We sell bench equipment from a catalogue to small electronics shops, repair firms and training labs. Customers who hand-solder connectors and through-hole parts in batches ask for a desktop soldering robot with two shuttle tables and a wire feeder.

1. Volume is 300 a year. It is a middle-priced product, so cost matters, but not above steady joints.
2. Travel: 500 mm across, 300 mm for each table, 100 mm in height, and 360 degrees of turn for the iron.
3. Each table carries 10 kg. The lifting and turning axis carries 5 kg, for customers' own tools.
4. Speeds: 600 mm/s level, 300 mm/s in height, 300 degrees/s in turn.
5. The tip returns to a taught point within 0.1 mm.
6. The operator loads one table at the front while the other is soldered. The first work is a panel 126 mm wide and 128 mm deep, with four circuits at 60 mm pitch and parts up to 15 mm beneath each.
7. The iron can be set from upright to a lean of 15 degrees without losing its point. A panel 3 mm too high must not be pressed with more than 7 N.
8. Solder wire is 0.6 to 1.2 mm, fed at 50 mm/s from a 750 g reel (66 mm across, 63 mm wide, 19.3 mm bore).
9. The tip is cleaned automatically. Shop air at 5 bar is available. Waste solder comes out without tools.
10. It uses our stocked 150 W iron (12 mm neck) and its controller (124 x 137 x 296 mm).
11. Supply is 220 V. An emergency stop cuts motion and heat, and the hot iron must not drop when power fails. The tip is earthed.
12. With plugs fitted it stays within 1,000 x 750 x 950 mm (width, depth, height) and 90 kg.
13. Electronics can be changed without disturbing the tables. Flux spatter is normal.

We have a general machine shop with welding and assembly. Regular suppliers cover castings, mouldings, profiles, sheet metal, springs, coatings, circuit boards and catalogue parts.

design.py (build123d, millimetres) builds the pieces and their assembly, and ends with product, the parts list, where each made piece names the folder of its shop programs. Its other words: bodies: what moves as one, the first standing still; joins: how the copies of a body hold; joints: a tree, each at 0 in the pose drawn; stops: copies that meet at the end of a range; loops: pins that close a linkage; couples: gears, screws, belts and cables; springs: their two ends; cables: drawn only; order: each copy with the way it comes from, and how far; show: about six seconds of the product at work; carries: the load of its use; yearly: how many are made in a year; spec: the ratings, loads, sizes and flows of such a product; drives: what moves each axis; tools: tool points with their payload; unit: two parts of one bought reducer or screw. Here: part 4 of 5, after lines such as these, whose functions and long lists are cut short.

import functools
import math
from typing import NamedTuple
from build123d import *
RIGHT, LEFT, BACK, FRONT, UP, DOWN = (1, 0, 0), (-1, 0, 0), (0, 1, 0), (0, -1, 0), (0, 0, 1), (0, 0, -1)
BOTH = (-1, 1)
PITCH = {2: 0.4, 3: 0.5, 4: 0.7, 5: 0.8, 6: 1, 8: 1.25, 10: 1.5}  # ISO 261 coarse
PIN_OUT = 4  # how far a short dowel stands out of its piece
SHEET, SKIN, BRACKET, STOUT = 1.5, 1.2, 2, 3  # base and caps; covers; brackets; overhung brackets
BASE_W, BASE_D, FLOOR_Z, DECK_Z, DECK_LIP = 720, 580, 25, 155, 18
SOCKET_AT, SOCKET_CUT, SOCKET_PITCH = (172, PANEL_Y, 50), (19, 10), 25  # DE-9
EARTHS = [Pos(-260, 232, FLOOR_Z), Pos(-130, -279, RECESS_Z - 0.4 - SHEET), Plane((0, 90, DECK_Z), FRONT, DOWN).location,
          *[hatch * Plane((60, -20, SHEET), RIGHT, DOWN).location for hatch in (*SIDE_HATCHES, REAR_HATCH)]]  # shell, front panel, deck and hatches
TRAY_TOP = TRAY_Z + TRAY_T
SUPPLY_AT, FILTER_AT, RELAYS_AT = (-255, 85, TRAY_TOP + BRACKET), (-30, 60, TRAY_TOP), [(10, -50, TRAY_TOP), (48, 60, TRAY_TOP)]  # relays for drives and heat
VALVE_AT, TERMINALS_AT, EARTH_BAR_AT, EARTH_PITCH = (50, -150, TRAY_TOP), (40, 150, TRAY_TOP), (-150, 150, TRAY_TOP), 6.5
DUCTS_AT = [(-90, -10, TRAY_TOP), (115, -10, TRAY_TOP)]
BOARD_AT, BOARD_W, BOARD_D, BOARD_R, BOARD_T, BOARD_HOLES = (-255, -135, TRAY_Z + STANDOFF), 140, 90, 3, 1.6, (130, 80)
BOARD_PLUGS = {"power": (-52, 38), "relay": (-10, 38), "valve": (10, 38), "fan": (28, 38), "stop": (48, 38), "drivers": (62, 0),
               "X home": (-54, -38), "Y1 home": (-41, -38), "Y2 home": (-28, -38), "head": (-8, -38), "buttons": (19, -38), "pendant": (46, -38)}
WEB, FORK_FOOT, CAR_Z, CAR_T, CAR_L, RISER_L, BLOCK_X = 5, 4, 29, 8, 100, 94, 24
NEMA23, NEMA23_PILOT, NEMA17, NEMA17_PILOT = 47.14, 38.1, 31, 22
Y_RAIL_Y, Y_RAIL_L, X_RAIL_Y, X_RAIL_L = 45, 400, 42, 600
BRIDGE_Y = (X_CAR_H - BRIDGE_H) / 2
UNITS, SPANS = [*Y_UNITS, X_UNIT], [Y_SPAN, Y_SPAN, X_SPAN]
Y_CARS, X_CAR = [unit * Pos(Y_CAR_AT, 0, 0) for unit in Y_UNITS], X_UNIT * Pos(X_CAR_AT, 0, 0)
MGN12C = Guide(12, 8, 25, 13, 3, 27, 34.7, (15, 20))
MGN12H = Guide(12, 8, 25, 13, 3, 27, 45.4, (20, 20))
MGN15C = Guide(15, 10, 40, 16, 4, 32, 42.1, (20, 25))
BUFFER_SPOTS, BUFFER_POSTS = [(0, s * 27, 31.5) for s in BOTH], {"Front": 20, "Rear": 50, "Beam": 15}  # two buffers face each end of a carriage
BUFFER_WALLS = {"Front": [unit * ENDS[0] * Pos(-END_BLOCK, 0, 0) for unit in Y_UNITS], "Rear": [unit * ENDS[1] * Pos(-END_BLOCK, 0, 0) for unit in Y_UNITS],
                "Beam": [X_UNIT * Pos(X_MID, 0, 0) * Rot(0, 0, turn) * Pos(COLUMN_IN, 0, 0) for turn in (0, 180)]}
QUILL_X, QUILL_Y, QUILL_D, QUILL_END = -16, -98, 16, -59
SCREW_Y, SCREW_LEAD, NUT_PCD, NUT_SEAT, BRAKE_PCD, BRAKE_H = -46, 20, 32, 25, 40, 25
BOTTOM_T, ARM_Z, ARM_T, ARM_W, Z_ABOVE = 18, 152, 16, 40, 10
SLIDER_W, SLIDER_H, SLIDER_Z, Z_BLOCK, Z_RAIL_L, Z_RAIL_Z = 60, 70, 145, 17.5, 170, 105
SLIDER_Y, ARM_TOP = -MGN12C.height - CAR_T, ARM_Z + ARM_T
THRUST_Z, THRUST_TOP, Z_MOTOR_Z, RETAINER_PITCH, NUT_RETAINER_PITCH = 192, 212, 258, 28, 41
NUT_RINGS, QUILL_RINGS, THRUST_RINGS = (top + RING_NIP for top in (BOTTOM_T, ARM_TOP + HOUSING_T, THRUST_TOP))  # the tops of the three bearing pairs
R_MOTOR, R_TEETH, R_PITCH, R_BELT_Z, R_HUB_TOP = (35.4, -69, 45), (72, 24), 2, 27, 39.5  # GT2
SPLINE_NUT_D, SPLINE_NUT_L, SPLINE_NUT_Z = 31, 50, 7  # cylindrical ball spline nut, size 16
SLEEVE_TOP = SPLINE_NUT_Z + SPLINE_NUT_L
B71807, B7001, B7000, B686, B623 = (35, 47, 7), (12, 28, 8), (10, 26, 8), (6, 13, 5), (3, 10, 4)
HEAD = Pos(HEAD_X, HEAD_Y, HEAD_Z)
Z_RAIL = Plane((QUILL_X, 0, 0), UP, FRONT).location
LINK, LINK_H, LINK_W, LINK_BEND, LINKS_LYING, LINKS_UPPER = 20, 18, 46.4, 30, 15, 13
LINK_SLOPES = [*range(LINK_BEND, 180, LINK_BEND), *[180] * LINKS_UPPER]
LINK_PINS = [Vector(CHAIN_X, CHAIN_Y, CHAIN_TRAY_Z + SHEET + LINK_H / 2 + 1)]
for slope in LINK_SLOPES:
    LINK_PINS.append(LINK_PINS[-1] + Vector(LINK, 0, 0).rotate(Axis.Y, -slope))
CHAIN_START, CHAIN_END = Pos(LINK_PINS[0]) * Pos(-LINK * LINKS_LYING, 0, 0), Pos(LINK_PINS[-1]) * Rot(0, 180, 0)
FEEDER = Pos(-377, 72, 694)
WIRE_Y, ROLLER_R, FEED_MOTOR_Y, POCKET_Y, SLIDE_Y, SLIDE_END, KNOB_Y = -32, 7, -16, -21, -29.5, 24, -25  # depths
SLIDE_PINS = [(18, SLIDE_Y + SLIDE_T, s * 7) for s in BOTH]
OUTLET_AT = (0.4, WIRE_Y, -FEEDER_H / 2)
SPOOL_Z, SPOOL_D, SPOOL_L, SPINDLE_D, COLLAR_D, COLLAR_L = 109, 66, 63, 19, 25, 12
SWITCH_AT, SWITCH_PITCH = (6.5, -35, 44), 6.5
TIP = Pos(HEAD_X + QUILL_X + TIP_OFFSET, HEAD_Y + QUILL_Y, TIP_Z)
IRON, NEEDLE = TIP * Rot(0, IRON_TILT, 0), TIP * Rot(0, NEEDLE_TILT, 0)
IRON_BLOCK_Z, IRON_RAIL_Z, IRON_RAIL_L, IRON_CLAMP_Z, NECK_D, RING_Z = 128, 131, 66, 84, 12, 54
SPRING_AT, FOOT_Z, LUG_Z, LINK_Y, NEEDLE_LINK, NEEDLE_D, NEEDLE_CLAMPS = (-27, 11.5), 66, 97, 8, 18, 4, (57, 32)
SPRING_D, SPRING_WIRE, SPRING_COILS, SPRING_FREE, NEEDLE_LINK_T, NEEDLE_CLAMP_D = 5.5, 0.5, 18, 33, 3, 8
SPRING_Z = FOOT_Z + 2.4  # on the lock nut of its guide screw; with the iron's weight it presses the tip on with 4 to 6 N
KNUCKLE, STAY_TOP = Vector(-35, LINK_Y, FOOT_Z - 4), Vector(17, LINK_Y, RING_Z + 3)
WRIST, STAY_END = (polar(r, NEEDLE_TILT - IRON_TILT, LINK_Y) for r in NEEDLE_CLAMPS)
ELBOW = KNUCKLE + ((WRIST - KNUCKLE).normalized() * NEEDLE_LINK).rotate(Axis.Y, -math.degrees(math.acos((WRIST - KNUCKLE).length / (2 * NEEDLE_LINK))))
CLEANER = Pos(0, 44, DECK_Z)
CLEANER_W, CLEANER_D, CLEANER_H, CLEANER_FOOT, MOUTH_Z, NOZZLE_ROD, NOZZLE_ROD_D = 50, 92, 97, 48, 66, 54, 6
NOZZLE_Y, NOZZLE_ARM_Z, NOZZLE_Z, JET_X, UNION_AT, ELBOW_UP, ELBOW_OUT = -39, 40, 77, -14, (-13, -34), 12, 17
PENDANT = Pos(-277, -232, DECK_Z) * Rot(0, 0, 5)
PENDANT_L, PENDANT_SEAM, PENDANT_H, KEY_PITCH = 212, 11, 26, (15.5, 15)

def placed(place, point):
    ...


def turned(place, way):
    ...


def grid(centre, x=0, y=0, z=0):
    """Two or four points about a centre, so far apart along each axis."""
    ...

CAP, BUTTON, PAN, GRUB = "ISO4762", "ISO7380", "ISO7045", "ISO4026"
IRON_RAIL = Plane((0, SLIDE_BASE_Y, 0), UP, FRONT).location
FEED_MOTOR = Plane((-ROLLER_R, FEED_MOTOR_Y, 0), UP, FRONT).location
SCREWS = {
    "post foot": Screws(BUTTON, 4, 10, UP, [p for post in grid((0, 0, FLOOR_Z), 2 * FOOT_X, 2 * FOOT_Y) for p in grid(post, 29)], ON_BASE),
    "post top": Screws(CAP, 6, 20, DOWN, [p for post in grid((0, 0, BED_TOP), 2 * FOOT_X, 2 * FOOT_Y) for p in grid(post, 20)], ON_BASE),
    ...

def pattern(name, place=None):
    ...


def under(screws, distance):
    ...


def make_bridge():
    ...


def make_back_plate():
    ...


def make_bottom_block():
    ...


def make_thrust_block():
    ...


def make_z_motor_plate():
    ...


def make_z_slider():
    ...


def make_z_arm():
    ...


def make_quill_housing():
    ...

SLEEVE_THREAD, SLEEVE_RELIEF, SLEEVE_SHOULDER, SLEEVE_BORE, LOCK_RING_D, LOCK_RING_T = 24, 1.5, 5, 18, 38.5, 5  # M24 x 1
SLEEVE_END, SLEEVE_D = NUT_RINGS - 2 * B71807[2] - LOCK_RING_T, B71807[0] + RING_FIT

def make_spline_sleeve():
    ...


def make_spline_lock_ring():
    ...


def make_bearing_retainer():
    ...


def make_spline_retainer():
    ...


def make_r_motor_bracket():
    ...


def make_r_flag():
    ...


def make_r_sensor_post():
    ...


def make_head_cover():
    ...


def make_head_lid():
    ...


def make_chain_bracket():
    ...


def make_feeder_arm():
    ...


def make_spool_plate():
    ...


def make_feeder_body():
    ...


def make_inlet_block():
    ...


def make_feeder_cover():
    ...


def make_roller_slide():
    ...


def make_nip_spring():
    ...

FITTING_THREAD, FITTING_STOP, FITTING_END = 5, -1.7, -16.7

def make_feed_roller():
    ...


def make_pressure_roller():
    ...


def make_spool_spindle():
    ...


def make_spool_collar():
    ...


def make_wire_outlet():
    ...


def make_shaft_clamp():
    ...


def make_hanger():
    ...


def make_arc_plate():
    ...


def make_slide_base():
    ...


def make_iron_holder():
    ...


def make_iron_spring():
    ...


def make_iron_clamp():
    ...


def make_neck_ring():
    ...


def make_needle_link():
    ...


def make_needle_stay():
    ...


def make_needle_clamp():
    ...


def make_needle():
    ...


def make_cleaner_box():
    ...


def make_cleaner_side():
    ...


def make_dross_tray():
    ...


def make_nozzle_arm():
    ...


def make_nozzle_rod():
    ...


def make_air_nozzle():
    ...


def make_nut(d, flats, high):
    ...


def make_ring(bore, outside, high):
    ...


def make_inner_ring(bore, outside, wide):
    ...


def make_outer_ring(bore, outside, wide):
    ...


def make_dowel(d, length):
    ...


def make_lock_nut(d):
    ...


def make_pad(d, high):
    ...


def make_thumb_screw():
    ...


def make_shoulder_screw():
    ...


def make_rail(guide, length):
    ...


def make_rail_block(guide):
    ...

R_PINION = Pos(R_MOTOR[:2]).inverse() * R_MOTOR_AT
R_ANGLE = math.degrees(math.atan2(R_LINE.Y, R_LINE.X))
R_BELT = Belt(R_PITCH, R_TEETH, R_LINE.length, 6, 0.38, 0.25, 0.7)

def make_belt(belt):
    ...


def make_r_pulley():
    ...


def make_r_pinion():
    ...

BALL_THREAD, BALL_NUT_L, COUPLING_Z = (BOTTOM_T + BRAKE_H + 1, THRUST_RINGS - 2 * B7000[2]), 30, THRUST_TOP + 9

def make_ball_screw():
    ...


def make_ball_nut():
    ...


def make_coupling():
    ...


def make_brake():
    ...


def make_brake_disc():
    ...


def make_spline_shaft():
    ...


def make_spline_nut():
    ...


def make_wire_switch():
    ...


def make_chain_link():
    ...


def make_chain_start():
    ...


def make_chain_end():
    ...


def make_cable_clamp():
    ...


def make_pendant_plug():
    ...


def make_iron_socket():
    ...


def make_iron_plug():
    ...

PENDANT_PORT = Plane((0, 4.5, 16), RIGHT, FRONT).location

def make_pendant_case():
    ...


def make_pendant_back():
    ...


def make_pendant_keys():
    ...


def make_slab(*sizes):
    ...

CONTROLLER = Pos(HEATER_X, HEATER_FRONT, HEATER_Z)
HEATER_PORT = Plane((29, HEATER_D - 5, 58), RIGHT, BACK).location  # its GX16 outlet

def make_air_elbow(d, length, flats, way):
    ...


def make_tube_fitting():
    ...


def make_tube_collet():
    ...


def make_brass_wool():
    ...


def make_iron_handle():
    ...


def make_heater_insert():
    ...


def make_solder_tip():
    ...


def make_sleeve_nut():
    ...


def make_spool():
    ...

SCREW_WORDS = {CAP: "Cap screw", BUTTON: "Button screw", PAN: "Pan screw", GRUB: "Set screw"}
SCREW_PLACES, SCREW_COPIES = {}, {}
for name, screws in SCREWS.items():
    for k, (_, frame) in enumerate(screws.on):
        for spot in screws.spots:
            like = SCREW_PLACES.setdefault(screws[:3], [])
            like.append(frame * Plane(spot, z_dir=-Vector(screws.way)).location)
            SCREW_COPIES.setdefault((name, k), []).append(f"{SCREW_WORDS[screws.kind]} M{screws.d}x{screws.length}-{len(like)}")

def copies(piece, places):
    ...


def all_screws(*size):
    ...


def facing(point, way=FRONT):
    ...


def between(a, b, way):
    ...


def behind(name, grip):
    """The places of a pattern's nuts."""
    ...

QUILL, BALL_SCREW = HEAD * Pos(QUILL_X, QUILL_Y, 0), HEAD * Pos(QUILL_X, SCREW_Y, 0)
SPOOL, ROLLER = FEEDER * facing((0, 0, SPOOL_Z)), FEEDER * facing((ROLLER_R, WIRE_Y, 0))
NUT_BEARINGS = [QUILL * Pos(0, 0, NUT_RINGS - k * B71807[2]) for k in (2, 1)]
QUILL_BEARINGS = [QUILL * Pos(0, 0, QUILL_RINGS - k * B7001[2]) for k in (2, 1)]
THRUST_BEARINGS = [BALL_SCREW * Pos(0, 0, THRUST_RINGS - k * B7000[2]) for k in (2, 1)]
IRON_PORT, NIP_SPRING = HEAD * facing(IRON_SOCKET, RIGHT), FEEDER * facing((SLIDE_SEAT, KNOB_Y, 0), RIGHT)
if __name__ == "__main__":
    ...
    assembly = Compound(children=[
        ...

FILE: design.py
        *copies(make_bridge(), [X_CAR * Pos(0, s * BRIDGE_Y, 0) for s in BOTH]),  # Bridge
        *copies(make_dowel(4, 28), [X_CAR * Pos(0, s * BRIDGE_Y, CAR_Z + 1) for s in BOTH]),  # Bridge dowel
        HEAD * make_back_plate(),  # Back plate-1
        HEAD * make_bottom_block(),  # Bottom block-1
        HEAD * make_thrust_block(),  # Thrust block-1
        HEAD * make_z_motor_plate(),  # Z motor plate-1
        HEAD * Z_RAIL * Pos(Z_RAIL_Z, 0, 0) * make_rail(MGN12C, Z_RAIL_L),  # Z rail-1
        *copies(make_rail_block(MGN12C), [HEAD * Z_RAIL * Pos(SLIDER_Z + s * Z_BLOCK, 0, 0) for s in BOTH]),  # Z block
        *copies(make_pad(8, 1.5), [HEAD * facing((QUILL_X, SLIDER_Y + CAR_T / 2, z), way) for z, way in ((BOTTOM_T, UP), (THRUST_Z, DOWN))]),  # Z stop pad
        HEAD * make_z_slider(),  # Z slider-1
        HEAD * make_z_arm(),  # Z arm-1
        QUILL * Pos(0, 0, ARM_TOP) * make_quill_housing(),  # Quill housing-1
        BALL_SCREW * make_ball_screw(),  # Ball screw-1
        BALL_SCREW * Pos(0, 0, ARM_TOP) * make_ball_nut(),  # Ball nut-1
        *copies(make_inner_ring(*B7000), THRUST_BEARINGS),  # Thrust bearing inner
        *copies(make_outer_ring(*B7000), THRUST_BEARINGS),  # Thrust bearing outer
        BALL_SCREW * Pos(0, 0, BOTTOM_T - B686[2]) * make_inner_ring(*B686),  # Tail bearing inner-1
        BALL_SCREW * Pos(0, 0, BOTTOM_T - B686[2]) * make_outer_ring(*B686),  # Tail bearing outer-1
        *copies(make_bearing_retainer(), [BALL_SCREW * Pos(0, 0, THRUST_RINGS), QUILL * Pos(0, 0, QUILL_RINGS)]),  # Bearing retainer
        BALL_SCREW * Pos(0, 0, THRUST_RINGS) * make_lock_nut(10),  # Screw lock nut-1
        BALL_SCREW * Pos(0, 0, COUPLING_Z) * make_coupling(),  # Coupling-1
        BALL_SCREW * Pos(0, 0, BOTTOM_T) * make_brake(),  # Z brake-1
        BALL_SCREW * Pos(0, 0, BOTTOM_T) * make_brake_disc(),  # Z brake disc-1
        QUILL * make_spline_shaft(),  # Spline shaft-1
        QUILL * Pos(0, 0, SPLINE_NUT_Z) * make_spline_nut(),  # Spline nut-1
        QUILL * make_spline_sleeve(),  # Spline sleeve-1
        QUILL * Pos(0, 0, SLEEVE_END) * make_spline_lock_ring(),  # Spline lock ring-1
        *copies(make_inner_ring(*B7001), QUILL_BEARINGS),  # Quill bearing inner
        *copies(make_outer_ring(*B7001), QUILL_BEARINGS),  # Quill bearing outer
        QUILL * Pos(0, 0, QUILL_RINGS) * make_lock_nut(12),  # Quill lock nut-1
        *copies(make_inner_ring(*B71807), NUT_BEARINGS),  # Spline bearing inner
        *copies(make_outer_ring(*B71807), NUT_BEARINGS),  # Spline bearing outer
        QUILL * Pos(0, 0, NUT_RINGS) * make_spline_retainer(),  # Spline retainer-1
        QUILL * make_r_pulley(),  # R pulley-1
        HEAD * Pos(R_MOTOR[:2]) * make_r_pinion(),  # R pinion-1
        QUILL * Pos(0, 0, R_BELT_Z) * Rot(0, 0, R_ANGLE) * make_belt(R_BELT),  # R belt-1
        HEAD * make_r_motor_bracket(),  # R motor bracket-1
        QUILL * Pos(0, 0, SLEEVE_TOP) * make_r_flag(),  # R flag-1
        HEAD * make_r_sensor_post(),  # R sensor post-1
        HEAD * make_head_cover(),  # Head cover-1
        HEAD * make_head_lid(),  # Head lid-1
        HEAD * make_chain_bracket(),  # Chain bracket-1
        IRON_PORT * make_iron_socket(),  # Iron socket-1
        IRON_PORT * Pos(0, 0, STOUT) * make_nut(16, 18, 2),  # Iron socket nut-1
        *copies(make_iron_plug(), [IRON_PORT, CONTROLLER * HEATER_PORT]),  # Iron plug
        CHAIN_START * make_chain_start(),  # Chain start-1
        *copies(make_chain_link(), [*[CHAIN_START * Pos(k * LINK, 0, 0) for k in range(LINKS_LYING)], *[Pos(pin) * Rot(0, -slope, 0) for pin, slope in zip(LINK_PINS, LINK_SLOPES)]]),  # Chain link
        CHAIN_END * make_chain_end(),  # Chain end-1
        *copies(make_cable_clamp(), [Pos(end.position) * Pos(-13.5, 0, 0) for end in (CHAIN_START, CHAIN_END)]),  # Cable clamp
        FEEDER * make_feeder_arm(),  # Feeder arm-1
        FEEDER * make_spool_plate(),  # Spool plate-1
        FEEDER * make_feeder_body(),  # Feeder body-1
        FEEDER * make_inlet_block(),  # Inlet block-1
        FEEDER * Pos(SWITCH_AT) * make_wire_switch(),  # Wire switch-1
        *copies(make_nut(2, 4, 1.6), behind("switch", 7.8)),  # Nut M2
        FEEDER * make_feeder_cover(),  # Feeder cover-1
        FEEDER * make_roller_slide(),  # Roller slide-1
        *copies(make_shoulder_screw(), [FEEDER * facing(p) for p in SLIDE_PINS]),  # Shoulder screw
        NIP_SPRING * make_nip_spring(),  # Nip spring-1
        FEEDER * FEED_MOTOR * make_feed_roller(),  # Feed roller-1
        ROLLER * make_pressure_roller(),  # Pressure roller-1
        ROLLER * Pos(0, 0, -2) * make_inner_ring(*B623),  # Roller bearing inner-1
        ROLLER * Pos(0, 0, -2) * make_outer_ring(*B623),  # Roller bearing outer-1
        *copies(make_ring(3.1, 5, 0.5), [ROLLER * Pos(0, 0, z) for z in (-2.5, 2)]),  # Shim
        FEEDER * facing((SLIDE_END + 16, KNOB_Y, 0), RIGHT) * make_thumb_screw(),  # Thumb screw-1
        FEEDER * Pos(OUTLET_AT) * make_wire_outlet(),  # Wire outlet-1
        FEEDER * Pos(OUTLET_AT) * make_tube_fitting(),  # Tube fitting-1
        FEEDER * Pos(OUTLET_AT) * make_tube_collet(),  # Tube collet-1
        SPOOL * make_spool_spindle(),  # Spool spindle-1
        SPOOL * Pos(0, 0, 0.5) * make_spool(),  # Spool-1
        SPOOL * Pos(0, 0, 4.5) * make_ring(24, SPOOL_D - 7, SPOOL_L - 8),  # Solder-1
        SPOOL * Pos(0, 0, SPOOL_L + 1) * make_spool_collar(),  # Spool collar-1
        TIP * make_shaft_clamp(),  # Shaft clamp-1
        TIP * make_hanger(),  # Hanger-1
        TIP * make_arc_plate(),  # Arc plate-1
        IRON * make_slide_base(),  # Slide base-1
        IRON * IRON_RAIL * Pos(IRON_RAIL_Z, 0, 0) * make_rail(MGN12H, IRON_RAIL_L),  # Iron rail-1
        IRON * IRON_RAIL * Pos(IRON_BLOCK_Z, 0, 0) * make_rail_block(MGN12H),  # Iron block-1
        IRON * make_iron_holder(),  # Iron holder-1
        IRON * Pos(*SPRING_AT, SPRING_Z) * make_iron_spring(),  # Iron spring-1
        IRON * make_iron_clamp(),  # Iron clamp-1
        IRON * make_iron_handle(),  # Iron handle-1
        IRON * make_heater_insert(),  # Heater insert-1
        IRON * make_solder_tip(),  # Solder tip-1
        IRON * make_sleeve_nut(),  # Sleeve nut-1
        IRON * make_neck_ring(),  # Neck ring-1
        *copies(make_needle_link(), [between(KNUCKLE, ELBOW, FRONT), between(ELBOW, WRIST, BACK)]),  # Needle link
        *copies(make_nut(3, 5.5, 2.4), [*behind("elbow", 2 * NEEDLE_LINK_T), IRON * Pos(*SPRING_AT, FOOT_Z), *behind("strip", 2 * SHEET), *behind("cleaner", 2 * SHEET)]),  # Nut M3
        between(STAY_END, STAY_TOP, BACK) * make_needle_stay(),  # Needle stay-1
        *copies(make_needle_clamp(), [NEEDLE * facing((0, 0, z)) for z in NEEDLE_CLAMPS]),  # Needle clamp
        NEEDLE * make_needle(),  # Needle-1
        NEEDLE * Pos(0, 0, 68) * make_ring(NEEDLE_D, 5.4, 20),  # Tube sleeve-1
        CLEANER * make_cleaner_box(),  # Cleaner box-1
        *copies(make_cleaner_side(), [CLEANER * Pos(s * (CLEANER_W - SHEET) / 2, 0, 0) for s in BOTH]),  # Cleaner side
        CLEANER * make_brass_wool(),  # Brass wool-1
        CLEANER * make_dross_tray(),  # Dross tray-1
        CLEANER * make_nozzle_arm(),  # Nozzle arm-1
        CLEANER * Pos(0, NOZZLE_Y, NOZZLE_ARM_Z - 4) * make_nozzle_rod(),  # Nozzle rod-1
        CLEANER * make_air_nozzle(),  # Air nozzle-1
        CLEANER * facing((JET_X, NOZZLE_Y, NOZZLE_Z), DOWN) * make_air_elbow(5, 4, 10, BACK),  # Air fitting-1
        CLEANER * Pos(*UNION_AT, SHEET) * make_air_elbow(12, 14, 14, FRONT),  # Air union-1
        CLEANER * Pos(*UNION_AT, -SHEET - 4) * make_nut(12, 14, 4),  # Union nut-1
        PENDANT * make_pendant_back(),  # Pendant back-1
        PENDANT * make_pendant_case(),  # Pendant-1
        PENDANT * make_pendant_keys(),  # Pendant keys-1
        PENDANT * make_slab(-35, 35, 142, 194, PENDANT_H - 2, PENDANT_H - 1),  # Pendant window-1
        *copies(make_pendant_plug(), [facing(SOCKET_AT), PENDANT * PENDANT_PORT]),  # Pendant plug
        *all_screws(BUTTON, 3, 5),  # Button screw M3x5
        *all_screws(BUTTON, 3, 6),  # Button screw M3x6
        *all_screws(BUTTON, 3, 8),  # Button screw M3x8
        *all_screws(BUTTON, 3, 10),  # Button screw M3x10
        *all_screws(BUTTON, 4, 6),  # Button screw M4x6
        *all_screws(BUTTON, 4, 8),  # Button screw M4x8
        *all_screws(BUTTON, 4, 10),  # Button screw M4x10
        *all_screws(CAP, 3, 6),  # Cap screw M3x6
        *all_screws(CAP, 3, 8),  # Cap screw M3x8
        *all_screws(CAP, 3, 10),  # Cap screw M3x10
        *all_screws(CAP, 3, 12),  # Cap screw M3x12
        *all_screws(CAP, 3, 16),  # Cap screw M3x16
        *all_screws(CAP, 3, 20),  # Cap screw M3x20
        *all_screws(CAP, 3, 25),  # Cap screw M3x25
        *all_screws(CAP, 3, 30),  # Cap screw M3x30
        *all_screws(CAP, 3, 50),  # Cap screw M3x50
        *all_screws(CAP, 4, 8),  # Cap screw M4x8
        *all_screws(CAP, 4, 10),  # Cap screw M4x10
        *all_screws(CAP, 4, 12),  # Cap screw M4x12
        *all_screws(CAP, 4, 16),  # Cap screw M4x16
        *all_screws(CAP, 4, 20),  # Cap screw M4x20
        *all_screws(CAP, 4, 25),  # Cap screw M4x25
        *all_screws(CAP, 4, 35),  # Cap screw M4x35
        *all_screws(CAP, 5, 10),  # Cap screw M5x10
        *all_screws(CAP, 5, 12),  # Cap screw M5x12
        *all_screws(CAP, 5, 16),  # Cap screw M5x16
        *all_screws(CAP, 5, 30),  # Cap screw M5x30
        *all_screws(CAP, 5, 35),  # Cap screw M5x35
        *all_screws(CAP, 6, 16),  # Cap screw M6x16
        *all_screws(CAP, 6, 20),  # Cap screw M6x20
        *all_screws(CAP, 6, 25),  # Cap screw M6x25
        *all_screws(CAP, 6, 55),  # Cap screw M6x55
        *all_screws(CAP, 8, 30),  # Cap screw M8x30
        *all_screws(GRUB, 3, 4),  # Set screw M3x4
        *all_screws(GRUB, 3, 5),  # Set screw M3x5
        *all_screws(GRUB, 3, 10),  # Set screw M3x10
        *all_screws(GRUB, 4, 6),  # Set screw M4x6
        *all_screws(PAN, 2, 5),  # Pan screw M2x5
        *all_screws(PAN, 2, 10),  # Pan screw M2x10
        *all_screws(PAN, 3, 6),  # Pan screw M3x6
        *all_screws(PAN, 3, 8),  # Pan screw M3x8
        *all_screws(PAN, 4, 8),  # Pan screw M4x8
        *all_screws(PAN, 4, 30),  # Pan screw M4x30
    ])


# Pieces

ALU, PROFILE, ALU_SHEET, STEEL, STAINLESS = "aluminium 6061-T6", "aluminium 6063-T6", "aluminium 5052-H32", "steel DC01", "stainless steel 304"
WHITE, BLUE, GOLD, ORANGE = "#dcdcde paint", "#16336e paint", "#c98a2e anodised aluminium", "#f06a22 plastic"
MADE = {
    (STEEL, WHITE): "Base shell, Base front, Side hatch, Rear hatch, Left column cover, Right column cover, Left end cap, Right end cap, Beam cover, Head cover, Head lid, Pendant holder",
    (STEEL, BLUE): "Front panel, Chain tray",
    (STEEL, "black paint"): "Cleaner box, Cleaner side",
    (STEEL, "zinc steel"): "Home flag, R flag, Bearing retainer, Spline retainer, R motor bracket, Chain bracket",
    (STEEL, "blackened steel"): "Needle stay",
    ("galvanised steel DX51D", "zinc steel"): "Controller plate",
    (STAINLESS, "brushed stainless steel"): "Deck, Y cover, Needle link, Dross tray",
    ("stainless steel 303", "stainless steel"): "Needle, Needle clamp, Nozzle rod, Pressure roller",
    ("steel C45", "steel"): "Feed roller",
    ("steel C45", "blackened steel"): "Spline sleeve, Spline lock ring",
    (ALU_SHEET, WHITE): "Beam rear cover",
    (ALU_SHEET, "#2465c4 paint"): "Button strip",
    (ALU_SHEET, "aluminium"): "Feeder arm, Feeder cover, Supply plate",
    (PROFILE, "aluminium"): "Y channel, Beam core",
    (PROFILE, GOLD): "Column, Right column",
    (ALU, GOLD): "Table plate, Fixture",
    (ALU, "aluminium"): "Post, Bed plate, End block, Idler fork, Belt anchor, Y carriage, Riser, X carriage, Bridge, Back plate, Bottom block, Thrust block, Z motor plate, Z slider, Z arm, "
                        "R sensor post, Spool plate, Feeder body, Inlet block, Roller slide, Spool spindle, Spool collar, Shaft clamp, Hanger, Arc plate, Slide base, Iron holder, Iron clamp, "
                        "Neck ring, Nozzle arm, Air nozzle, Electrical tray, Beam bar, Cover bar, Belt plate, Cross bar, Side bar, Quill housing",
    ("brass C360", "nickel"): "Wire outlet",
    ("spring steel", "steel"): "Iron spring, Nip spring",
    ("FR4", "green plastic"): "Control board",
}


def bought(name, material, finish, grams, threads=(), **more):
    return {"bought": name, "material": material, "finish": finish, "grams": grams, **({"threads": list(threads)} if threads else {}), **more}


def female(d, spots, way, depth, pitch=None, male=False):
    return [{"male": male, "d": d, "pitch": pitch or PITCH[d], "from": list(Vector(p)), "to": list(Vector(p) + Vector(way) * depth)} for p in spots]


def thread(male, d, z0, z1, pitch=None):
    return female(d, [(0, 0, z0)], UP, z1 - z0, pitch, male)


def takes(name, grip, depth, place=None):
    screws = pattern(name, place)
    return female(screws.d, under(screws, grip), screws.way, depth)


def guide_set(axis, guide, length, grams):
    name = f"profile rail and carriage miniature {guide.rail_w}, {'long' if guide is MGN12H else 'standard'}, {length} long"
    return {f"{axis} rail": bought(name, "bearing steel", "ground steel", round(length * (0.65 if guide.rail_w == 12 else 1.06))),
            f"{axis} block": bought(name, "bearing steel", "ground steel", grams, female(3, grid((0, 0, guide.height), *guide.holes), DOWN, 4))}


def bearing(piece, name, grams):
    return {f"{piece} inner": bought(name, "bearing steel", "ground steel", grams / 4), f"{piece} outer": bought(name, "bearing steel", "ground steel", 3 * grams / 4)}


BIG_MOTOR, SMALL_MOTOR = "NEMA stepper motor 23, 56 x 56, D shaft 8, 1.2 N m, 2.8 A", "NEMA stepper motor 17, 42 x 40, D shaft 5, 0.42 N m, 1.7 A"
SCREW_SET, SPLINE_SET = "ball screw and nut 12 x 20, thread 152 long, ends machined", "ball spline 16, light preload, shaft 254 long with cylindrical nut 31 x 50"
BRAKE, IDLER = "spring-applied brake 0.5 N m, 24 V 7 W, bore 6, 46 x 25", "idler timing pulley HTD 3M, 20 teeth, 15 mm belt, on two 685-2Z ball bearings"
CHAIN, FOOT, REEL = "drag chain 14 x 38, pitch 20, R38, snap-open crossbars", "levelling foot M10 x 30, base 44, rubber pad", "reel of flux-cored solder wire 0.8 mm, 750 g"
TEACH, STATION = "teach pendant, RS-232, 5 V 1 W", "high-frequency soldering temperature controller 220 V 150 W, fused, with thermostat and thermal cut-out"
ROCKER, PUSH, STOP = "lit rocker switch 21 x 24, 2-pole, 6 A, 230 V", "stainless momentary push-button switch GQ19, 24 V 2 A", "mushroom stop switch LA16-ZS, twist release, 2 NC, 24 V 3 A"
SUPPLY, FILTER = "switch-mode supply LRS-350-24 with terminal cover, 220 V to 24 V 14.6 A 350 W", "mains filter 250 V 6 A, shrouded terminals"
HANDPIECE, WORKPIECE = "induction soldering handpiece 36 V 150 W with coil and temperature sensor", "customer's workpiece, panel of four"
FITTING, PAIRED = "one-touch tube fitting PC4-M6, with toothed collet", "one of a preloaded back-to-back pair"
PIECES = {
    **{name: {"folder": name.lower().replace(" ", "_"), "material": material, "finish": finish} for (material, finish), names in MADE.items() for name in names.split(", ")},
    **{f"{SCREW_WORDS[kind]} M{d}x{length}": {"bought": f"{kind} M{d}x{length}", "finish": "stainless steel"} for kind, d, length in SCREW_PLACES},
    **{f"Nut M{d}": {"bought": f"ISO4032 M{d}"} for d in (2, 3, 4, 10)},
    "Tray standoff": {"bought": "STANDOFF M4x8"}, "Board standoff": {"bought": "STANDOFF M3x12"}, "Earth stud": {"bought": "STUD M4x12"}, "Clinch nut": {"bought": "CLINCH M3"},
    "Idler pin": {"bought": "ISO2338 5x30"}, "Dowel": {"bought": "ISO2338 6x12"}, "Bridge dowel": {"bought": "ISO2338 4x28"},
    "Short dowel": {"bought": "ISO2338 4x12"}, "Riser dowel": {"bought": "ISO2338 4x35"}, "Beam dowel": {"bought": "ISO2338 6x32"},
    "Lock washer": bought("serrated lock washer M4, DIN 6798 A, 4.3 x 8 x 0.5", "spring steel", "zinc steel", 0.15),

    "Shoulder screw": bought("shoulder screw 4 x 10, M3, 12.9", "steel", "blackened steel", 2.1, thread(True, 3, -7, 0)),
    "Shim": bought("shim ring 3 x 5 x 0.5", "steel", "steel", 0.05),
    "Deck pillar": bought("hexagon standoff M4 x 25, male-female", "brass", "brass", 8, thread(True, 4, -8, 0) + thread(False, 4, 15, 25)),
    "Jack post": bought("D-sub jack post M3", "brass", "nickel", 0.8, thread(True, 3, -5, 0) + thread(False, 3, 0.5, 4.5)),
    "Button nut": bought("panel nut M19 x 1", "brass", "nickel", 3, thread(False, 19, 0, 3, 1)),
    "Stop nut": bought("panel nut M16 x 1", "brass", "nickel", 3, thread(False, 16, 0, 4, 1)),
    "Union nut": bought("panel nut M12 x 1", "brass", "nickel", 2, thread(False, 12, 0, 4, 1)),
    "Screw lock nut": bought("bearing lock nut M10 x 1", "steel", "blackened steel", 8, thread(False, 10, 0, 7, 1)),
    "Quill lock nut": bought("bearing lock nut M12 x 1", "steel", "blackened steel", 7, thread(False, 12, 0, 7, 1)),
    "Thumb screw": bought("knurled thumb screw M4 x 16, with collar, head 16 x 9.5", "steel", "stainless steel", 9, thread(True, 4, -16, 0)),
    "Earth terminal": bought("ring terminal M4", "copper", "tin", 1),
    "Foot": bought(FOOT, "steel", "zinc steel", 65, thread(True, 10, 15, 45)), "Foot pad": bought(FOOT, "rubber", "black rubber", 15),
    "End buffer": bought("rubber stop buffer 15 x 15, 80 Shore A, stud M4 x 8", "rubber", "black rubber", 6, thread(True, 4, -8, 0)),
    **{f"{end} buffer post": bought(f"hexagon standoff M4 x {high}, male-female", "steel", "zinc steel", 0.33 * high, thread(True, 4, -8, 0) + thread(False, 4, high - 10, high))
       for end, high in BUFFER_POSTS.items()},
    "Cable gland": bought("nylon cord-grip gland M12 x 1.5, for 3.5 to 7 mm", "PA6", "black plastic", 4, thread(True, 12, -8, 0, 1.5)),
    "Gland nut": bought("hex lock nut M12x1.5, 15 across flats, 2.8 high", "brass", "nickel", 2, thread(False, 12, 0, 2.8, 1.5)),
    "Head gland": bought("cable gland M8 x 1.25, cable 2 to 4 mm, nylon", "PA6", "black plastic", 2, thread(True, 8, -8, 0)),
    "Z stop pad": bought("self-adhesive rubber bumper 8 x 1.5", "rubber", "black rubber", 0.1),
    "Grommet": bought("rubber grommet for a 45 mm hole, 45 x 38", "rubber", "black rubber", 4), "Sensor grommet": bought("rubber sleeve grommet 6.6 x 3.5, 5 mm wall", "rubber", "black rubber", 0.4),
    **guide_set("Y", MGN12H, Y_RAIL_L, 54), **guide_set("X", MGN15C, X_RAIL_L, 59), **guide_set("Z", MGN12C, Z_RAIL_L, 34), **guide_set("Iron", MGN12H, IRON_RAIL_L, 54),
    **bearing("Thrust bearing", f"angular contact ball bearing 7000, 10 x 26 x 8, {PAIRED}", 19), **bearing("Spline bearing", f"angular contact ball bearing 71807, 35 x 47 x 7, {PAIRED}", 29),
    **bearing("Quill bearing", f"angular contact ball bearing 7001, 12 x 28 x 8, {PAIRED}", 21), **bearing("Tail bearing", "BEARING 686", 2.8), **bearing("Roller bearing", "BEARING 623", 1.6),
    "Axis motor": bought(BIG_MOTOR, "laminated steel", "black paint", 685), "Axis motor shaft": bought(BIG_MOTOR, "stainless steel 303", "ground steel", 15),
    "Small motor": bought(SMALL_MOTOR, "laminated steel", "black paint", 274, female(3, grid((0, 0, 0), NEMA17, NEMA17), DOWN, 5)),
    "Small motor shaft": bought(SMALL_MOTOR, "stainless steel 303", "ground steel", 6),
    "Drive pulley": bought("timing pulley HTD 3M, 20 teeth, 15 mm belt, bore 8", "aluminium 6061", "aluminium", 14, takes("pulley", -0.5, 4) + takes("pulley lock", 0, 4)),
    "Idler pulley": bought(IDLER, "aluminium 6061", "aluminium", 9), "Idler bearings": bought(IDLER, "bearing steel", "ground steel", 6),
    "R pulley": bought("timing pulley GT2, 72 teeth, 6 mm belt, bore 35", "aluminium 6061", "aluminium", 38, takes("r pulley", -0.5, 6.5, Pos(-QUILL_X, -QUILL_Y, 0))),
    "R pinion": bought("toothed pulley 2GT, 24 teeth, hub 16, bore 5", "aluminium 6061", "aluminium", 6, takes("r pinion", -1, 5.5, R_PINION) + takes("r pinion lock", -0.5, 5.5, R_PINION)),
    "Y belt": bought("timing belt round-tooth 3 mm, 15 wide, open, 963 long", "rubber", "black rubber", 35, flexible=True),
    "X belt": bought("timing belt round-tooth 3 mm, 15 wide, open, 1278 long", "rubber", "black rubber", 46, flexible=True),
    "R belt": bought("timing belt round-tooth 2 mm, 6 wide, endless, 218 long, 109 teeth", "rubber", "black rubber", 1.5, flexible=True),
    "Ball screw": bought(SCREW_SET, "bearing steel", "bright steel", 160, thread(True, 12, *BALL_THREAD, SCREW_LEAD) + thread(True, 10, THRUST_RINGS - 1, COUPLING_Z, 1)),
    "Ball nut": bought(SCREW_SET, "bearing steel", "grey steel", 135, thread(False, 12, -BALL_NUT_L, 8, SCREW_LEAD)),
    "Coupling": bought("backlash-free jaw coupling 20 x 25, 3 N m, clamp hubs, bores 8 and 8", "aluminium 6061", "aluminium", 17),
    "Z brake": bought(BRAKE, "steel", "black paint", 220), "Z brake disc": bought(BRAKE, "steel", "grey steel", 20),
    "Spline shaft": bought(SPLINE_SET, "bearing steel", "chrome", 372, thread(True, 12, QUILL_RINGS - 1, QUILL_RINGS + 9, 1)),
    "Spline nut": bought(SPLINE_SET, "bearing steel", "grey steel", 170),
    "Home sensor": bought("slotted optical sensor 5 mm, NPN, 5 to 24 V", "PBT", "black plastic", 4),
    "Wire switch": bought("subminiature microswitch with lever, 13 x 6, 3 A", "PBT", "black plastic", 0.7),
    "Chain link": bought(CHAIN, "PA6", "#22252c plastic", 3.9), "Chain start": bought(CHAIN, "PA6", "#22252c plastic", 4), "Chain end": bought(CHAIN, "PA6", "#22252c plastic", 4),
    "Cable clamp": bought(CHAIN, "PA6", "#22252c plastic", 1.5),
    "Power supply": bought(SUPPLY, "aluminium", "aluminium", 735, female(4, grid((0, 0, 0), 50, 150), UP, 5)), "Supply terminals": bought(SUPPLY, "PBT", "black plastic", 25),
    "Stepper driver": bought("two-phase microstep driver module DM442, 20 to 40 V, 4.2 A peak", "aluminium", "black paint", 200),
    "Wiring duct": bought("slotted wiring duct 25 x 30, 360 long", "PVC", "grey plastic", 55),
    "Stop relay": bought("flange-mount power relay, coil 24 V, 2 poles 25 A, 250 V AC or 30 V DC", "PBT", "black plastic", 90),
    "Mains filter": bought(FILTER, "steel", "tin", 100), "Filter terminals": bought(FILTER, "PBT", "black plastic", 10),
    "Earth bar": bought("earth terminal bar, 10 ways", "brass", "brass", 50),
    "Fuse strip": bought("distribution terminal strip 24 V 20 A, with a 4 A blade fuse in each outlet", "PA6", "green plastic", 45),
    "Control fuse": bought("screw-down blade fuse holder 32 V, with a 2 A fuse", "PA6", "black plastic", 10),
    "Terminal strip": bought("plug-in terminal strip, 2 x 12 ways, keyed, 10 A", "PA6", "green plastic", 35),
    "Air valve": bought("pneumatic solenoid valve 3/2, 24 V DC 3 W, closed at rest, with push-in fittings", "aluminium", "aluminium", 120),
    "Air regulator": bought("panel-mount air regulator 0.05 to 0.85 MPa, locking knob, with 6 mm elbows", "aluminium", "grey plastic", 160, thread(True, 28, -SHEET, 7, 1)),
    "Regulator nut": bought("panel nut M28 x 1", "POM", "black plastic", 2, thread(False, 28, 0, 5, 1)),
    "Air inlet": bought("push-in bulkhead union M14 x 1, 6 mm tube, 10 bar", "brass", "nickel", 26, thread(True, 14, -20, 0, 1)),
    "Air inlet nut": bought("panel nut M14 x 1", "brass", "nickel", 3, thread(False, 14, 0, 4, 1)),
    "Fan": bought("axial fan 60 x 60 x 25, 24 V 2 W, 38 m3/h", "PBT", "black plastic", 55),
    "Mains inlet": bought("IEC appliance inlet C14, 10 A, with fuse T5A, snap-in, 1.5 mm panel", "PA6", "black plastic", 18),
    "Mains switch": bought(ROCKER, "PA6", "black plastic", 6), "Mains rocker": bought(ROCKER, "PC", "#e0221c plastic", 1.5),
    "Push button": bought(PUSH, "stainless steel", "stainless steel", 24, thread(True, 19, -14, 0, 1)), "Button lens": bought(PUSH, "PC", "#2030f0 plastic", 0.1),
    "Emergency stop": bought(STOP, "PA6", "#f0a020 plastic", 13, thread(True, 16, -12, 0, 1)), "Stop mushroom": bought(STOP, "PA6", "#d42030 plastic", 6),
    "Pendant socket": bought("D-sub socket DE-9, panel, with threaded inserts", "steel", "tin", 8, female(3, grid((0, 0, -SHEET), SOCKET_PITCH), DOWN, 3)),
    "Pendant plug": bought("D-sub plug DE-9, moulded on its cable, with thumb screws", "PVC", ORANGE, 24, female(3, grid((0, 0, 1.5), SOCKET_PITCH), UP, 3, male=True)),
    "Pendant": bought(TEACH, "ABS", "#232427 plastic", 230, female(3, grid(PENDANT_PORT.position, SOCKET_PITCH), FRONT, 4.5)),
    "Pendant back": bought(TEACH, "ABS", ORANGE, 90), "Pendant keys": bought(TEACH, "PET", "#c4d2e4 plastic", 6), "Pendant window": bought(TEACH, "PC", "#4a4c78 plastic", 5),
    "Temperature controller": bought(STATION, "steel", "#18191b paint", 2600, takes("heater", BRACKET, 8, CONTROLLER.inverse())),
    "Controller window": bought(STATION, "PC", "#601416 plastic", 0.4), "Controller keys": bought(STATION, "ABS", "#1c58a8 plastic", 1.6),
    "Air fitting": bought("one-touch swivel air elbow PL4-M5, 10 bar", "brass", "#2a2e58 plastic", 5, thread(True, 5, -4, 0)),
    "Air union": bought("push-in bulkhead elbow M12 x 1, 4 mm tube, 10 bar", "brass", "brass", 14, thread(True, 12, -14, 0, 1)),
    "Brass wool": bought("brass wool tip-cleaning pad", "brass wool", "#6e5a2c brass", 40),
    "Iron handle": bought(HANDPIECE, "aluminium", "aluminium", 60, thread(True, 10, 44, 52, 1)), "Heater insert": bought(HANDPIECE, "stainless steel", "stainless steel", 9),
    "Solder tip": bought("soldering tip for the handpiece, 1 mm cone, iron-plated 0.3, tinned point", "copper", "nickel", 4),
    "Sleeve nut": bought("knurled tip sleeve for the handpiece, M10 x 1", "stainless steel", "stainless steel", 14, thread(False, 10, 42, 51, 1)),
    "Iron socket": bought("GX aviation connector, 16 mm panel socket, 5 pins, 125 V, 5 A", "zinc", "nickel", 9, thread(True, 16, 0, 11.5, 1)),
    "Iron socket nut": bought("panel nut M16 x 1, 18 across flats, 2 high", "brass", "nickel", 1.5, thread(False, 16, 0, 2, 1)),
    "Iron plug": bought("GX aviation connector, 16 mm cable plug, 5 pins, 125 V, 5 A", "zinc", "nickel", 18, thread(False, 16, 5.5, 11.5, 1)),
    "Tube fitting": bought(FITTING, "brass", "nickel", 7.6, thread(True, 6, 0, FITTING_THREAD)), "Tube collet": bought(FITTING, "POM", "black plastic", 0.3),
    "Tube sleeve": bought("adhesive-lined heat-shrink sleeve 6 to 2, 20 long", "polyolefin", "#e0d2cc plastic", 0.2),
    "Spool": bought(REEL, "PP", "#169a3a plastic", 30), "Solder": bought(REEL, "tin", "tin", 750),
    **{name: bought(WORKPIECE, "FR4", finish, grams, prop=True) for name, finish, grams in
       (("Work panel", "#17803a plastic", 48), ("Work digits", "#cfcfcf plastic", 12), ("Work parts", "black plastic", 4), ("Work jumpers", "#c02028 plastic", 1),
        ("Work sockets", "#a8a89c plastic", 0.5))},
}
PIECES["Spline sleeve"]["threads"] = thread(True, SLEEVE_THREAD, SLEEVE_END, SLEEVE_SHOULDER - SLEEVE_RELIEF, 1)
PIECES["Spline lock ring"]["threads"] = thread(False, SLEEVE_THREAD, 0, LOCK_RING_T, 1)


# Order of assembly; each step also says which body its copies belong to, and what joins them.
# Screws on motors, pulleys, rails and carriages go in with medium threadlocker; those of covers and settings go in dry.

BODIES, JOINS, WORK_PARTS = {"frame": []}, [], ("digits", "parts", "jumpers", "sockets")


def several(piece, first, last):
    return [f"{piece}-{k}" for k in range(first, last + 1)]


def put(parts, way=UP, travel=60, body="frame", frame=Pos(), join=None, **how):
    """parts: a copy or a list of copies, each alone or as (copy, body); join: (other copy, kind)."""
    parts = [p if isinstance(p, tuple) else (p, body) for p in (parts if isinstance(parts, list) else [parts])]
    for copy, owner in parts:
        if not copy.startswith("@"):
            BODIES.setdefault(owner, []).append(copy)
        if join:
            JOINS.append([copy, *join])
    return {"put": [copy for copy, _ in parts], **(how or {"from": list(turned(frame, way)), "travel": travel})}


def drive(name, k=0):
    screws = SCREWS[name]
    return put(SCREW_COPIES[name, k], -Vector(screws.way), screws.length + 2, *screws.on[k])


def group(name, *steps):
    return {"group": name, "steps": list(steps)}


def clinch(first, last, sheet, way):
    return put(several("Clinch nut", first, last), way, 10, join=(sheet, "press"))


def earth(n, sheet):
    """A stud pressed into bare metal, its ring terminal, lock washer and nut."""
    stud = EARTHS[n - 1]
    return [put(f"Earth stud-{n}", DOWN, 15, frame=stud, join=(sheet, "press")), *[put(f"{piece}-{n}", UP, 20, frame=stud) for piece in ("Earth terminal", "Lock washer", "Nut M4")]]


def buffers(end, k):
    first, wall = 4 * list(BUFFER_POSTS).index(end) + 2 * k + 1, BUFFER_WALLS[end][k]
    return [put(pair, LEFT, 9, frame=wall) for pair in (several(f"{end} buffer post", 2 * k + 1, 2 * k + 2), several("End buffer", first, first + 1))]


def fit_bearing(piece, k, inner, outer):
    """inner, outer: the body of each ring, and the copy that it is pressed on or in, unless it floats."""
    JOINS.extend([f"{piece} {name}-{k}", seat, "press"] for name, (_, seat) in (("inner", inner), ("outer", outer)) if seat)
    return put([(f"{piece} inner-{k}", inner[0]), (f"{piece} outer-{k}", outer[0])], UP, 30)


def belt_axis(k, axis, bed, body):
    """The bench work of one belt axis: motor, idler and rails on its channel or core; belt clamp; carriage."""
    n, unit, kind, j = k + 1, UNITS[k], axis[0], k % 2
    return [
        group(f"{axis} motor", put([f"Axis motor-{n}", (f"Axis motor shaft-{n}", f"{axis} rotor")]), put(f"Drive pulley-{n}", UP, 30, f"{axis} rotor", unit), drive("pulley", k), drive("pulley lock", k)),
        group(f"{axis} idler", put(f"Idler fork-{n}"), put([f"Idler bearings-{n}", (f"Idler pulley-{n}", f"{axis} idler")], LEFT, 30, frame=unit),
              put(f"Idler pin-{n}", UP, 30, frame=unit, join=(f"Idler fork-{n}", "press"))),
        group(f"{axis} clamp", put(f"Belt anchor-{n}", body=body), put(f"Short dowel-{n}", UP, 20, body, unit, (f"Belt anchor-{n}", "press")),
              put(f"Belt plate-{n}", FRONT, 20, body, unit), drive("belt plate", k)),
        group(f"{axis} carriage", put(f"{kind.upper()} carriage-{j + 1}", body=body), put(f"Home flag-{n}", DOWN, 20, body, unit), drive("flag", k)),
        group(f"{axis} unit", put(bed), put(several(f"{kind.upper()} rail", 2 * j + 1, 2 * j + 2), frame=unit), drive(f"{kind} rail", j),
              put(several(f"{kind.upper()} block", 4 * j + 1, 4 * j + 4), RIGHT, 160, body, unit),
              put([f"Home sensor-{n}", f"Sensor grommet-{n}"], frame=unit), drive(f"{kind} sensor", j), put(f"@{axis} motor", DOWN, 90, frame=unit), drive("motor", k),
              put(f"@{axis} idler", frame=unit), drive("fork", k), *(belt_and_carriage(k, axis) if axis == "x" else [])),
    ]


def belt_and_carriage(k, axis):
    """With the unit lying flat: X on the bench, Y once the deck is on."""
    unit, kind, j = UNITS[k], axis[0], k % 2
    return [put(f"@{axis} clamp", frame=unit), put(f"{kind.upper()} belt-{j + 1}", in_place="wound"), put(f"@{axis} carriage", frame=unit), drive(f"{kind} block", j), drive("anchor", k)]


def table(k, body):
    n = k + 1
    JOINS.append([f"Work panel-{n}", f"Fixture-{n}", "rests"])
    JOINS.extend([f"Work {part}-{n}", f"Work panel-{n}", "solder"] for part in WORK_PARTS)
    return [*belt_and_carriage(k, f"y{n}"), drive("y tension", k), put(several("Riser dowel", 2 * k + 1, 2 * k + 2), body=body, join=(f"Y carriage-{n}", "press")),
            put(f"Cover bar-{n}"), drive("cover bar", 2 * k), drive("cover bar", 2 * k + 1), put(f"Y cover-{n}"), drive("y cover", 2 * k), drive("y cover", 2 * k + 1), put(several("Riser", 2 * k + 1, 2 * k + 2), body=body),
            put(f"Table plate-{n}", body=body), drive("table", k), put(several("Dowel", 2 * k + 5, 2 * k + 6), body=body, join=(f"Table plate-{n}", "press")),
            put(f"Fixture-{n}", body=body), drive("fixture", k), put(f"Short dowel-{13 + n}", body=body, join=(f"Fixture-{n}", "press")),
            put([f"Work {part}-{n}" for part in ("panel", *WORK_PARTS)], body=body)]


on_head, on_slider, on_sleeve, on_quill, on_iron, on_nip = (functools.partial(put, body=body) for body in ("head", "slider", "spline nut", "quill", "iron", "nip"))
LINK_BODIES = [f"chain link {k + 1}" for k in range(len(LINK_SLOPES))]
ORDER = [
    put("Base shell-1"), put("Base front-1", FRONT, join=("Base shell-1", "weld")),  # TIG, ground flush
    put(several("Tray standoff", 1, 6), DOWN, 15, join=("Base shell-1", "press")), *earth(1, "Base shell-1"), put("Earth terminal-7"), put("Lock washer-7"), put("Nut M4-7"),
    clinch(3, 5, "Base shell-1", BACK), clinch(6, 9, "Base shell-1", RIGHT), clinch(10, 13, "Base shell-1", LEFT), clinch(14, 17, "Base shell-1", FRONT),
    put(several("Post", 1, 4), UP, 140), drive("post foot"),
    *[step for n in range(1, 5) for step in (group(f"foot {n}", put([f"Foot-{n}", f"Foot pad-{n}"]), put(f"Nut M10-{n}")), put(f"@foot {n}", DOWN, 30))],
    group("supply", put("Supply plate-1"), put(["Power supply-1", "Supply terminals-1"]), drive("supply")),
    group("tray", put("Electrical tray-1"), put(several("Board standoff", 1, 6), DOWN, 15, join=("Electrical tray-1", "press")), put("@supply"), drive("supply plate"),
          put("Control board-1"), drive("board"), put(several("Stepper driver", 1, 6)), drive("driver"), put(several("Wiring duct", 1, 2)), drive("duct"),
          put(several("Stop relay", 1, 2)), drive("relay"), put(["Mains filter-1", "Filter terminals-1"]), drive("filter"), put("Fuse strip-1"), drive("terminals"),
          put("Control fuse-1"), drive("fuse"), put("Earth bar-1"), drive("earth bar"), put("Air valve-1"), drive("valve")),
    put("@tray", UP, 130), drive("tray"), put("Air regulator-1", FRONT, 30), put("Regulator nut-1", BACK), put("Mains inlet-1", BACK, join=("Base shell-1", "snap")),
    put(["Air inlet-1", *several("Cable gland", 1, 2)], BACK), put(["Air inlet nut-1", *several("Gland nut", 1, 2)], FRONT, 25),
    group("front panel", put("Front panel-1"), put(["Mains switch-1", "Mains rocker-1"], FRONT), put("Pendant socket-1", BACK), put(several("Jack post", 1, 2), FRONT),
          *earth(2, "Front panel-1")),
    put("@front panel", path=[[0, 0, 20], [0, 25, 0], [0, 0, 130]]), drive("panel"),
    *[put([f"Push button-{n}", f"Button lens-{n}"], FRONT) for n in (1, 2)], put(several("Button nut", 1, 2), BACK, 35),
    *belt_axis(0, "y1", "Y channel-1", "left table"), *belt_axis(1, "y2", "Y channel-2", "right table"), *belt_axis(2, "x", "Beam core-1", "head"),
    group("bed", put("Bed plate-1"), put([*several("Dowel", 1, 4), *several("Dowel", 9, 12)], join=("Bed plate-1", "press")), put(["Column-1", "Right column-1"]),
          drive("column", 0), drive("column", 1), drive("column rib"), put(several("Side bar", 1, 2)), drive("side bar"), put("Cross bar-1", DOWN), drive("cross bar"), drive("cross bar top")),
    put("@bed"), drive("post top"), put("Lock washer-9"), put("Earth terminal-8"), put("Lock washer-8"), drive("bed earth"),
    put(several("Deck pillar", 1, 4)), put("@y1 unit", UP, 90), drive("channel", 0), put("@y2 unit", UP, 90), drive("channel", 1),
    *[group(f"end {n + 1}", put(f"End block-{n + 1}"), *buffers(("Front", "Rear")[n % 2], n // 2)) for n in range(4)],
    *[put(f"@end {n + 1}") for n in range(4)], *[drive("end block", k) for k in range(4)],
    group("cleaner", put("Cleaner box-1"), clinch(22, 23, "Cleaner box-1", BACK),
          put("Cleaner side-1", LEFT, join=("Cleaner box-1", "weld")), put("Cleaner side-2", RIGHT, join=("Cleaner box-1", "weld"))),  # TIG
    group("deck", put("Deck-1"), *earth(3, "Deck-1"), put("Button strip-1"), drive("strip"), put(several("Nut M3", 3, 4), DOWN),
          put(several("Push button", 3, 5)), put(several("Button nut", 3, 5), DOWN),
          put(["Emergency stop-1", "Stop mushroom-1"]), put("Stop nut-1", DOWN), put("@cleaner", UP, 110), drive("cleaner"), put("Nut M3-5", DOWN),
          put("Air union-1"), put("Union nut-1", DOWN), put("Nozzle arm-1", FRONT), drive("nozzle arm"), put("Nozzle rod-1"), put("Air nozzle-1"), drive("nozzle rod"),
          put("Air fitting-1", DOWN, 6)),
    put("@deck", UP, 620), drive("deck"), *table(0, "left table"), *table(1, "right table"),
    group("dross tray", put("Dross tray-1", join=("Deck-1", "rests")), put("Brass wool-1", UP, 90, join=("Dross tray-1", "rests"))), put("@dross tray", BACK, 100),
    put("@x unit", FRONT, 130), put(several("Beam dowel", 1, 2), LEFT, join=("Column-1", "press")), put(several("Beam dowel", 3, 4), RIGHT, join=("Right column-1", "press")),
    drive("beam left"), drive("beam right"), drive("x tension"), *buffers("Beam", 0), *buffers("Beam", 1),
    on_head(several("Bridge dowel", 1, 2), FRONT, join=("X carriage-1", "press")), on_head(several("Bridge", 1, 2), FRONT),
    put(several("Beam bar", 1, 2), FRONT), drive("beam bar", 0), drive("beam bar", 1), put("Left column cover-1", LEFT),
    group("right cover", put("Right column cover-1"), clinch(1, 2, "Right column cover-1", LEFT)), put("@right cover", RIGHT),
    *[drive(name, k) for name in ("column front", "column back") for k in (0, 1)], put("Beam rear cover-1", BACK, 130), drive("rear cover"), put("Grommet-1", UP, 10),
    group("r motor", on_head("R motor bracket-1"), on_head(["Small motor-1", ("Small motor shaft-1", "r rotor")]), drive("r motor"), put("R pinion-1", DOWN, 30, "r rotor"), drive("r pinion"), drive("r pinion lock")),
    group("r sensor", on_head("R sensor post-1"), on_head("Home sensor-5", LEFT), drive("r sensor")),
    group("sleeve", on_sleeve("Spline sleeve-1"), on_sleeve("Spline nut-1", join=("Spline sleeve-1", "press")), on_sleeve("R pulley-1", DOWN), drive("r pulley"), on_sleeve("R flag-1"), drive("r flag")),
    group("quill housing", on_slider("Quill housing-1"), *[fit_bearing("Quill bearing", k, ("quill", "Spline shaft-1"), ("slider", "Quill housing-1")) for k in (1, 2)],
          on_quill("Spline shaft-1", DOWN), on_quill("Quill lock nut-1")),
    group("head", on_head("Back plate-1"), on_head(several("Short dowel", 4, 5), FRONT, join=("Back plate-1", "press")),
          on_head("Z rail-1", FRONT), drive("z rail"), on_slider("Z block-1", UP, 220), on_slider("Z block-2", UP, 220),
          on_head("Home sensor-4", FRONT), drive("z sensor"), on_head("Terminal strip-1", FRONT), drive("junction"),
          on_slider("Z slider-1", FRONT), drive("z block"), on_slider("Home flag-4", FRONT), drive("z flag"), on_slider(several("Short dowel", 12, 13), FRONT, join=("Z slider-1", "press")),
          on_head(several("Short dowel", 6, 11), FRONT, join=("Back plate-1", "press")),
          on_head("Bottom block-1", FRONT), drive("bottom block"), on_head("Head gland-1", UP, 20), on_head("Z stop pad-1", UP, 20, join=("Bottom block-1", "glue")),
          *[fit_bearing("Spline bearing", k, ("spline nut", "Spline sleeve-1"), ("head", "Bottom block-1")) for k in (1, 2)], on_head("Spline retainer-1"), drive("nut retainer"),
          fit_bearing("Tail bearing", 1, ("z rotor", "Ball screw-1"), ("head", None)), on_head(["Z brake-1", ("Z brake disc-1", "z rotor")], UP, 40), drive("brake"),
          put("@sleeve"), on_sleeve("Spline lock ring-1", DOWN, 10),
          put("@r motor"), put("R belt-1", body="head", in_place="wound"), drive("r bracket"),  # the endless belt is slipped over both pulleys
          on_head("@r sensor", FRONT), drive("r post"),
          # The screws of the quill housing and of the ball nut are tightened with the slider run down, where the bottom block centres both shafts
          on_slider("Z arm-1", FRONT), drive("arm"), put("@quill housing", UP, 240), on_slider("Bearing retainer-2"), drive("quill retainer"),
          put([("Ball screw-1", "z rotor"), ("Ball nut-1", "slider")], UP, 310), drive("ball nut"),
          on_head("Thrust block-1", path=[[0, -PIN_OUT - 0.5, 0], [0, 0, 130]]), drive("thrust block"), on_head("Z stop pad-2", DOWN, 5, join=("Thrust block-1", "glue")),
          *[fit_bearing("Thrust bearing", k, ("z rotor", "Ball screw-1"), ("head", "Thrust block-1")) for k in (1, 2)], on_head("Bearing retainer-1"), drive("screw retainer"),
          put("Screw lock nut-1", UP, 40, "z rotor"), put("Coupling-1", UP, 40, "z rotor", join=("Ball screw-1", "clamp")), on_head("Z motor plate-1", FRONT), drive("motor plate"),
          on_head(["Axis motor-4", ("Axis motor shaft-4", "z rotor")]), drive("z motor"), on_head("Chain bracket-1", BACK), drive("chain bracket"),
          on_head("Iron socket-1", LEFT, 20), on_head("Iron socket nut-1", RIGHT, 20)),
    put("@head", FRONT, 120), drive("bridge"),
    group("left cap", put("Left end cap-1"), clinch(18, 19, "Left end cap-1", BACK)), group("right cap", put("Right end cap-1"), clinch(20, 21, "Right end cap-1", BACK)),
    put("@left cap", LEFT), put("Beam cover-1", RIGHT, BASE_W + 5), put("@right cap", RIGHT), *[drive(name, k) for name in ("cap back", "cap top") for k in (0, 1)], drive("beam cover"),
    put("Chain tray-1", BACK, 130), drive("chain tray"), put(["Chain start-1", "Cable clamp-1"], path=[[0, 0, 15], [0, 130, 0]]), drive("chain start"),
    *[put(f"Chain link-{n}", join=(f"Chain link-{n - 1}" if n > 1 else "Chain start-1", "linked"), in_place="threaded") for n in range(1, LINKS_LYING + 1)],
    *[put(f"Chain link-{LINKS_LYING + k + 1}", body=body, in_place="threaded") for k, body in enumerate(LINK_BODIES)],
    on_head(["Chain end-1", "Cable clamp-2"], in_place="threaded"), drive("chain end"),
    group("head cover", on_head("Head cover-1"), on_head("Head lid-1", join=("Head cover-1", "weld"))),  # TIG, ground flush
    put("@head cover", FRONT, 200), drive("cover left"), drive("cover right"),
    group("feed motor", on_head(["Small motor-2", ("Small motor shaft-2", "feed rotor")]), put("Feed roller-1", FRONT, 30, "feed rotor"), drive("feed roller")),
    group("roller", put("Pressure roller-1", body="pressure roller"),
          put([("Roller bearing inner-1", "nip"), ("Roller bearing outer-1", "pressure roller")], FRONT, 10)),
    group("inlet", on_head("Inlet block-1"), on_head("Wire switch-1", BACK), drive("switch"), on_head(several("Nut M2", 1, 2), BACK)),
    group("roller slide", on_nip("Roller slide-1"), on_head("Nip spring-1", RIGHT)),
    group("outlet", on_head(["Tube fitting-1", "Tube collet-1"]), on_head("Wire outlet-1", join=("Tube fitting-1", "glue"))),
    group("feeder", on_head("Spool plate-1"), on_head("Feeder body-1", FRONT), drive("feeder body"), put("@inlet", FRONT), drive("inlet block"),
          put("@feed motor", BACK), drive("feed motor"), put("@roller slide", FRONT), on_head(several("Shoulder screw", 1, 2), FRONT), on_nip("Shim-1", FRONT), put("@roller", FRONT),
          on_nip("Shim-2", FRONT), drive("roller axle"), on_head("Thumb screw-1", RIGHT), put("@outlet", DOWN), on_head("Feeder cover-1", FRONT), drive("feeder cover"),
          on_head("Spool spindle-1", FRONT), drive("spindle"), on_head("Feeder arm-1", BACK), drive("spool plate")),
    put("@feeder", LEFT), drive("feeder arm"), put(["Spool-1", "Solder-1"], FRONT, 90, "spool"), on_head("Spool collar-1", FRONT), drive("collar"),
    group("iron unit", on_quill("Slide base-1"), on_quill("Iron rail-1", FRONT), drive("iron rail"), on_iron("Iron block-1", UP, 70, frame=IRON),
          on_iron("Iron holder-1", FRONT), drive("holder"), on_iron("Nut M3-2", FRONT), on_quill("Iron spring-1", FRONT), drive("spring"),
          on_iron("Iron clamp-1", FRONT), on_iron(["Iron handle-1", "Heater insert-1"], UP, 160, frame=IRON), drive("iron clamp"),
          on_iron("Neck ring-1", DOWN, frame=IRON), drive("ring"), on_iron("Solder tip-1", DOWN, frame=IRON), on_iron("Sleeve nut-1", DOWN, frame=IRON),
          on_iron("Needle link-1", FRONT), drive("knuckle"), on_iron("Needle link-2", BACK), drive("elbow"), on_iron("Nut M3-1", BACK),
          on_iron("Needle stay-1", BACK), drive("stay"), on_iron(several("Needle clamp", 1, 2), FRONT), drive("wrist"), on_iron("Needle-1", UP, 90, frame=NEEDLE), drive("needle"),
          on_iron("Tube sleeve-1", UP, 30, frame=NEEDLE, join=("Needle-1", "glue")),  # shrunk over the needle and the guide tube on its barbs
          on_quill("Arc plate-1", BACK), drive("tilt"), on_quill("Hanger-1", BACK), drive("arc"), on_quill("Shaft clamp-1", FRONT, join=("Spline shaft-1", "clamp")), drive("hanger"),
          drive("cable post")),
    put("@iron unit", DOWN, 25), drive("shaft clamp"),
    put("Controller plate-1", BACK), drive("heater plate"), put(["Temperature controller-1", "Controller window-1", "Controller keys-1"], LEFT, 140), drive("heater"),
    group("left hatch", put("Side hatch-1"), *earth(4, "Side hatch-1")), put("@left hatch", LEFT), drive("side hatch", 0),
    group("right hatch", put("Side hatch-2"), *earth(5, "Side hatch-2")), put("@right hatch", RIGHT), drive("side hatch", 1),
    group("rear hatch", put("Rear hatch-1"), *earth(6, "Rear hatch-1"), put("Fan-1", FRONT), drive("fan"), put(several("Nut M4", 8, 11), FRONT)), put("@rear hatch", BACK), drive("rear hatch"),
    put("Pendant holder-1", RIGHT), drive("hook"), put(["Pendant back-1", "Pendant-1", "Pendant keys-1", "Pendant window-1"]),
    put("Pendant plug-1", FRONT), put("Pendant plug-2", FRONT, frame=PENDANT), on_head("Iron plug-1", RIGHT), put("Iron plug-2", BACK),
]
JOINS += [["Mains switch-1", "Front panel-1", "snap"], ["Coupling-1", "Axis motor shaft-4", "clamp"], ["Roller bearing outer-1", "Pressure roller-1", "press"],
          ["Iron clamp-1", "Iron handle-1", "clamp"], ["Pendant back-1", "Deck-1", "rests"]]


# Cables and tubes

def run(d, *path, body="frame", frame=Pos()):
    """Cable points along straight runs; each corner is rounded to 3.5 diameters."""
    path = [placed(frame, p) for p in path]
    legs = [b - a for a, b in zip(path, path[1:])]
    points = [(path[0], legs[0])]
    for k, (corner, a, b) in enumerate(zip(path[1:], legs, legs[1:])):
        back = min(3.5 * d * math.tan(math.radians(a.get_angle(b)) / 2), a.length * (0.49 if k else 0.95), b.length * (0.49 if k < len(legs) - 2 else 0.95))
        points += [(corner - a.normalized() * back, a), (corner + b.normalized() * back, b)]
    return [[body, list(point), list(way.normalized())] for point, way in [*points, (path[-1], legs[-1])]]


def hang(start, body, points, end):
    """A free length between two cable points."""
    path = [Vector(p) for p in (start[1], *points, end[1])]
    return [*[[body, list(b), list(((b - a).normalized() + (c - b).normalized()).normalized())] for a, b, c in zip(path, path[1:], path[2:])], end]


def port(body, frame, point, way):
    return [body, list(placed(frame, point)), list(turned(frame, way))]


def cable(d, colour, *lengths):
    return {"d": d, "finish": f"{colour} plastic", "through": [point for length in lengths for point in length]}


def lead(d, colour, *path, **where):
    return cable(d, colour, run(d, *path, **where))


def over(z, *spots):
    return [(*tuple(Vector(spot))[:2], z) for spot in spots]


def jumper(d, colour, start, end, z, *by):
    """Up from one terminal, across at a height, and down onto another."""
    return lead(d, colour, start, *over(z, start, *by, end), end)


def in_duct(duct, lane, *along):
    return [(DUCTS_AT[duct][0] - 7.5 + 5 * (lane % 4), y, TRAY_TOP + 9 + 5 * (lane // 4)) for y in along]


def plug(name, along=0):
    return Vector(BOARD_AT) + Vector(*BOARD_PLUGS[name], BOARD_T) + (Vector(0, along) if name == "drivers" else Vector(along, 0))


def supply_pole(k):
    return Vector(SUPPLY_AT) + Vector(9.5 * (k - 4), -99, 20)


def strip_pole(k, row):
    return Vector(TERMINALS_AT) + Vector(5 * (k - 5), 8 * row, 14)
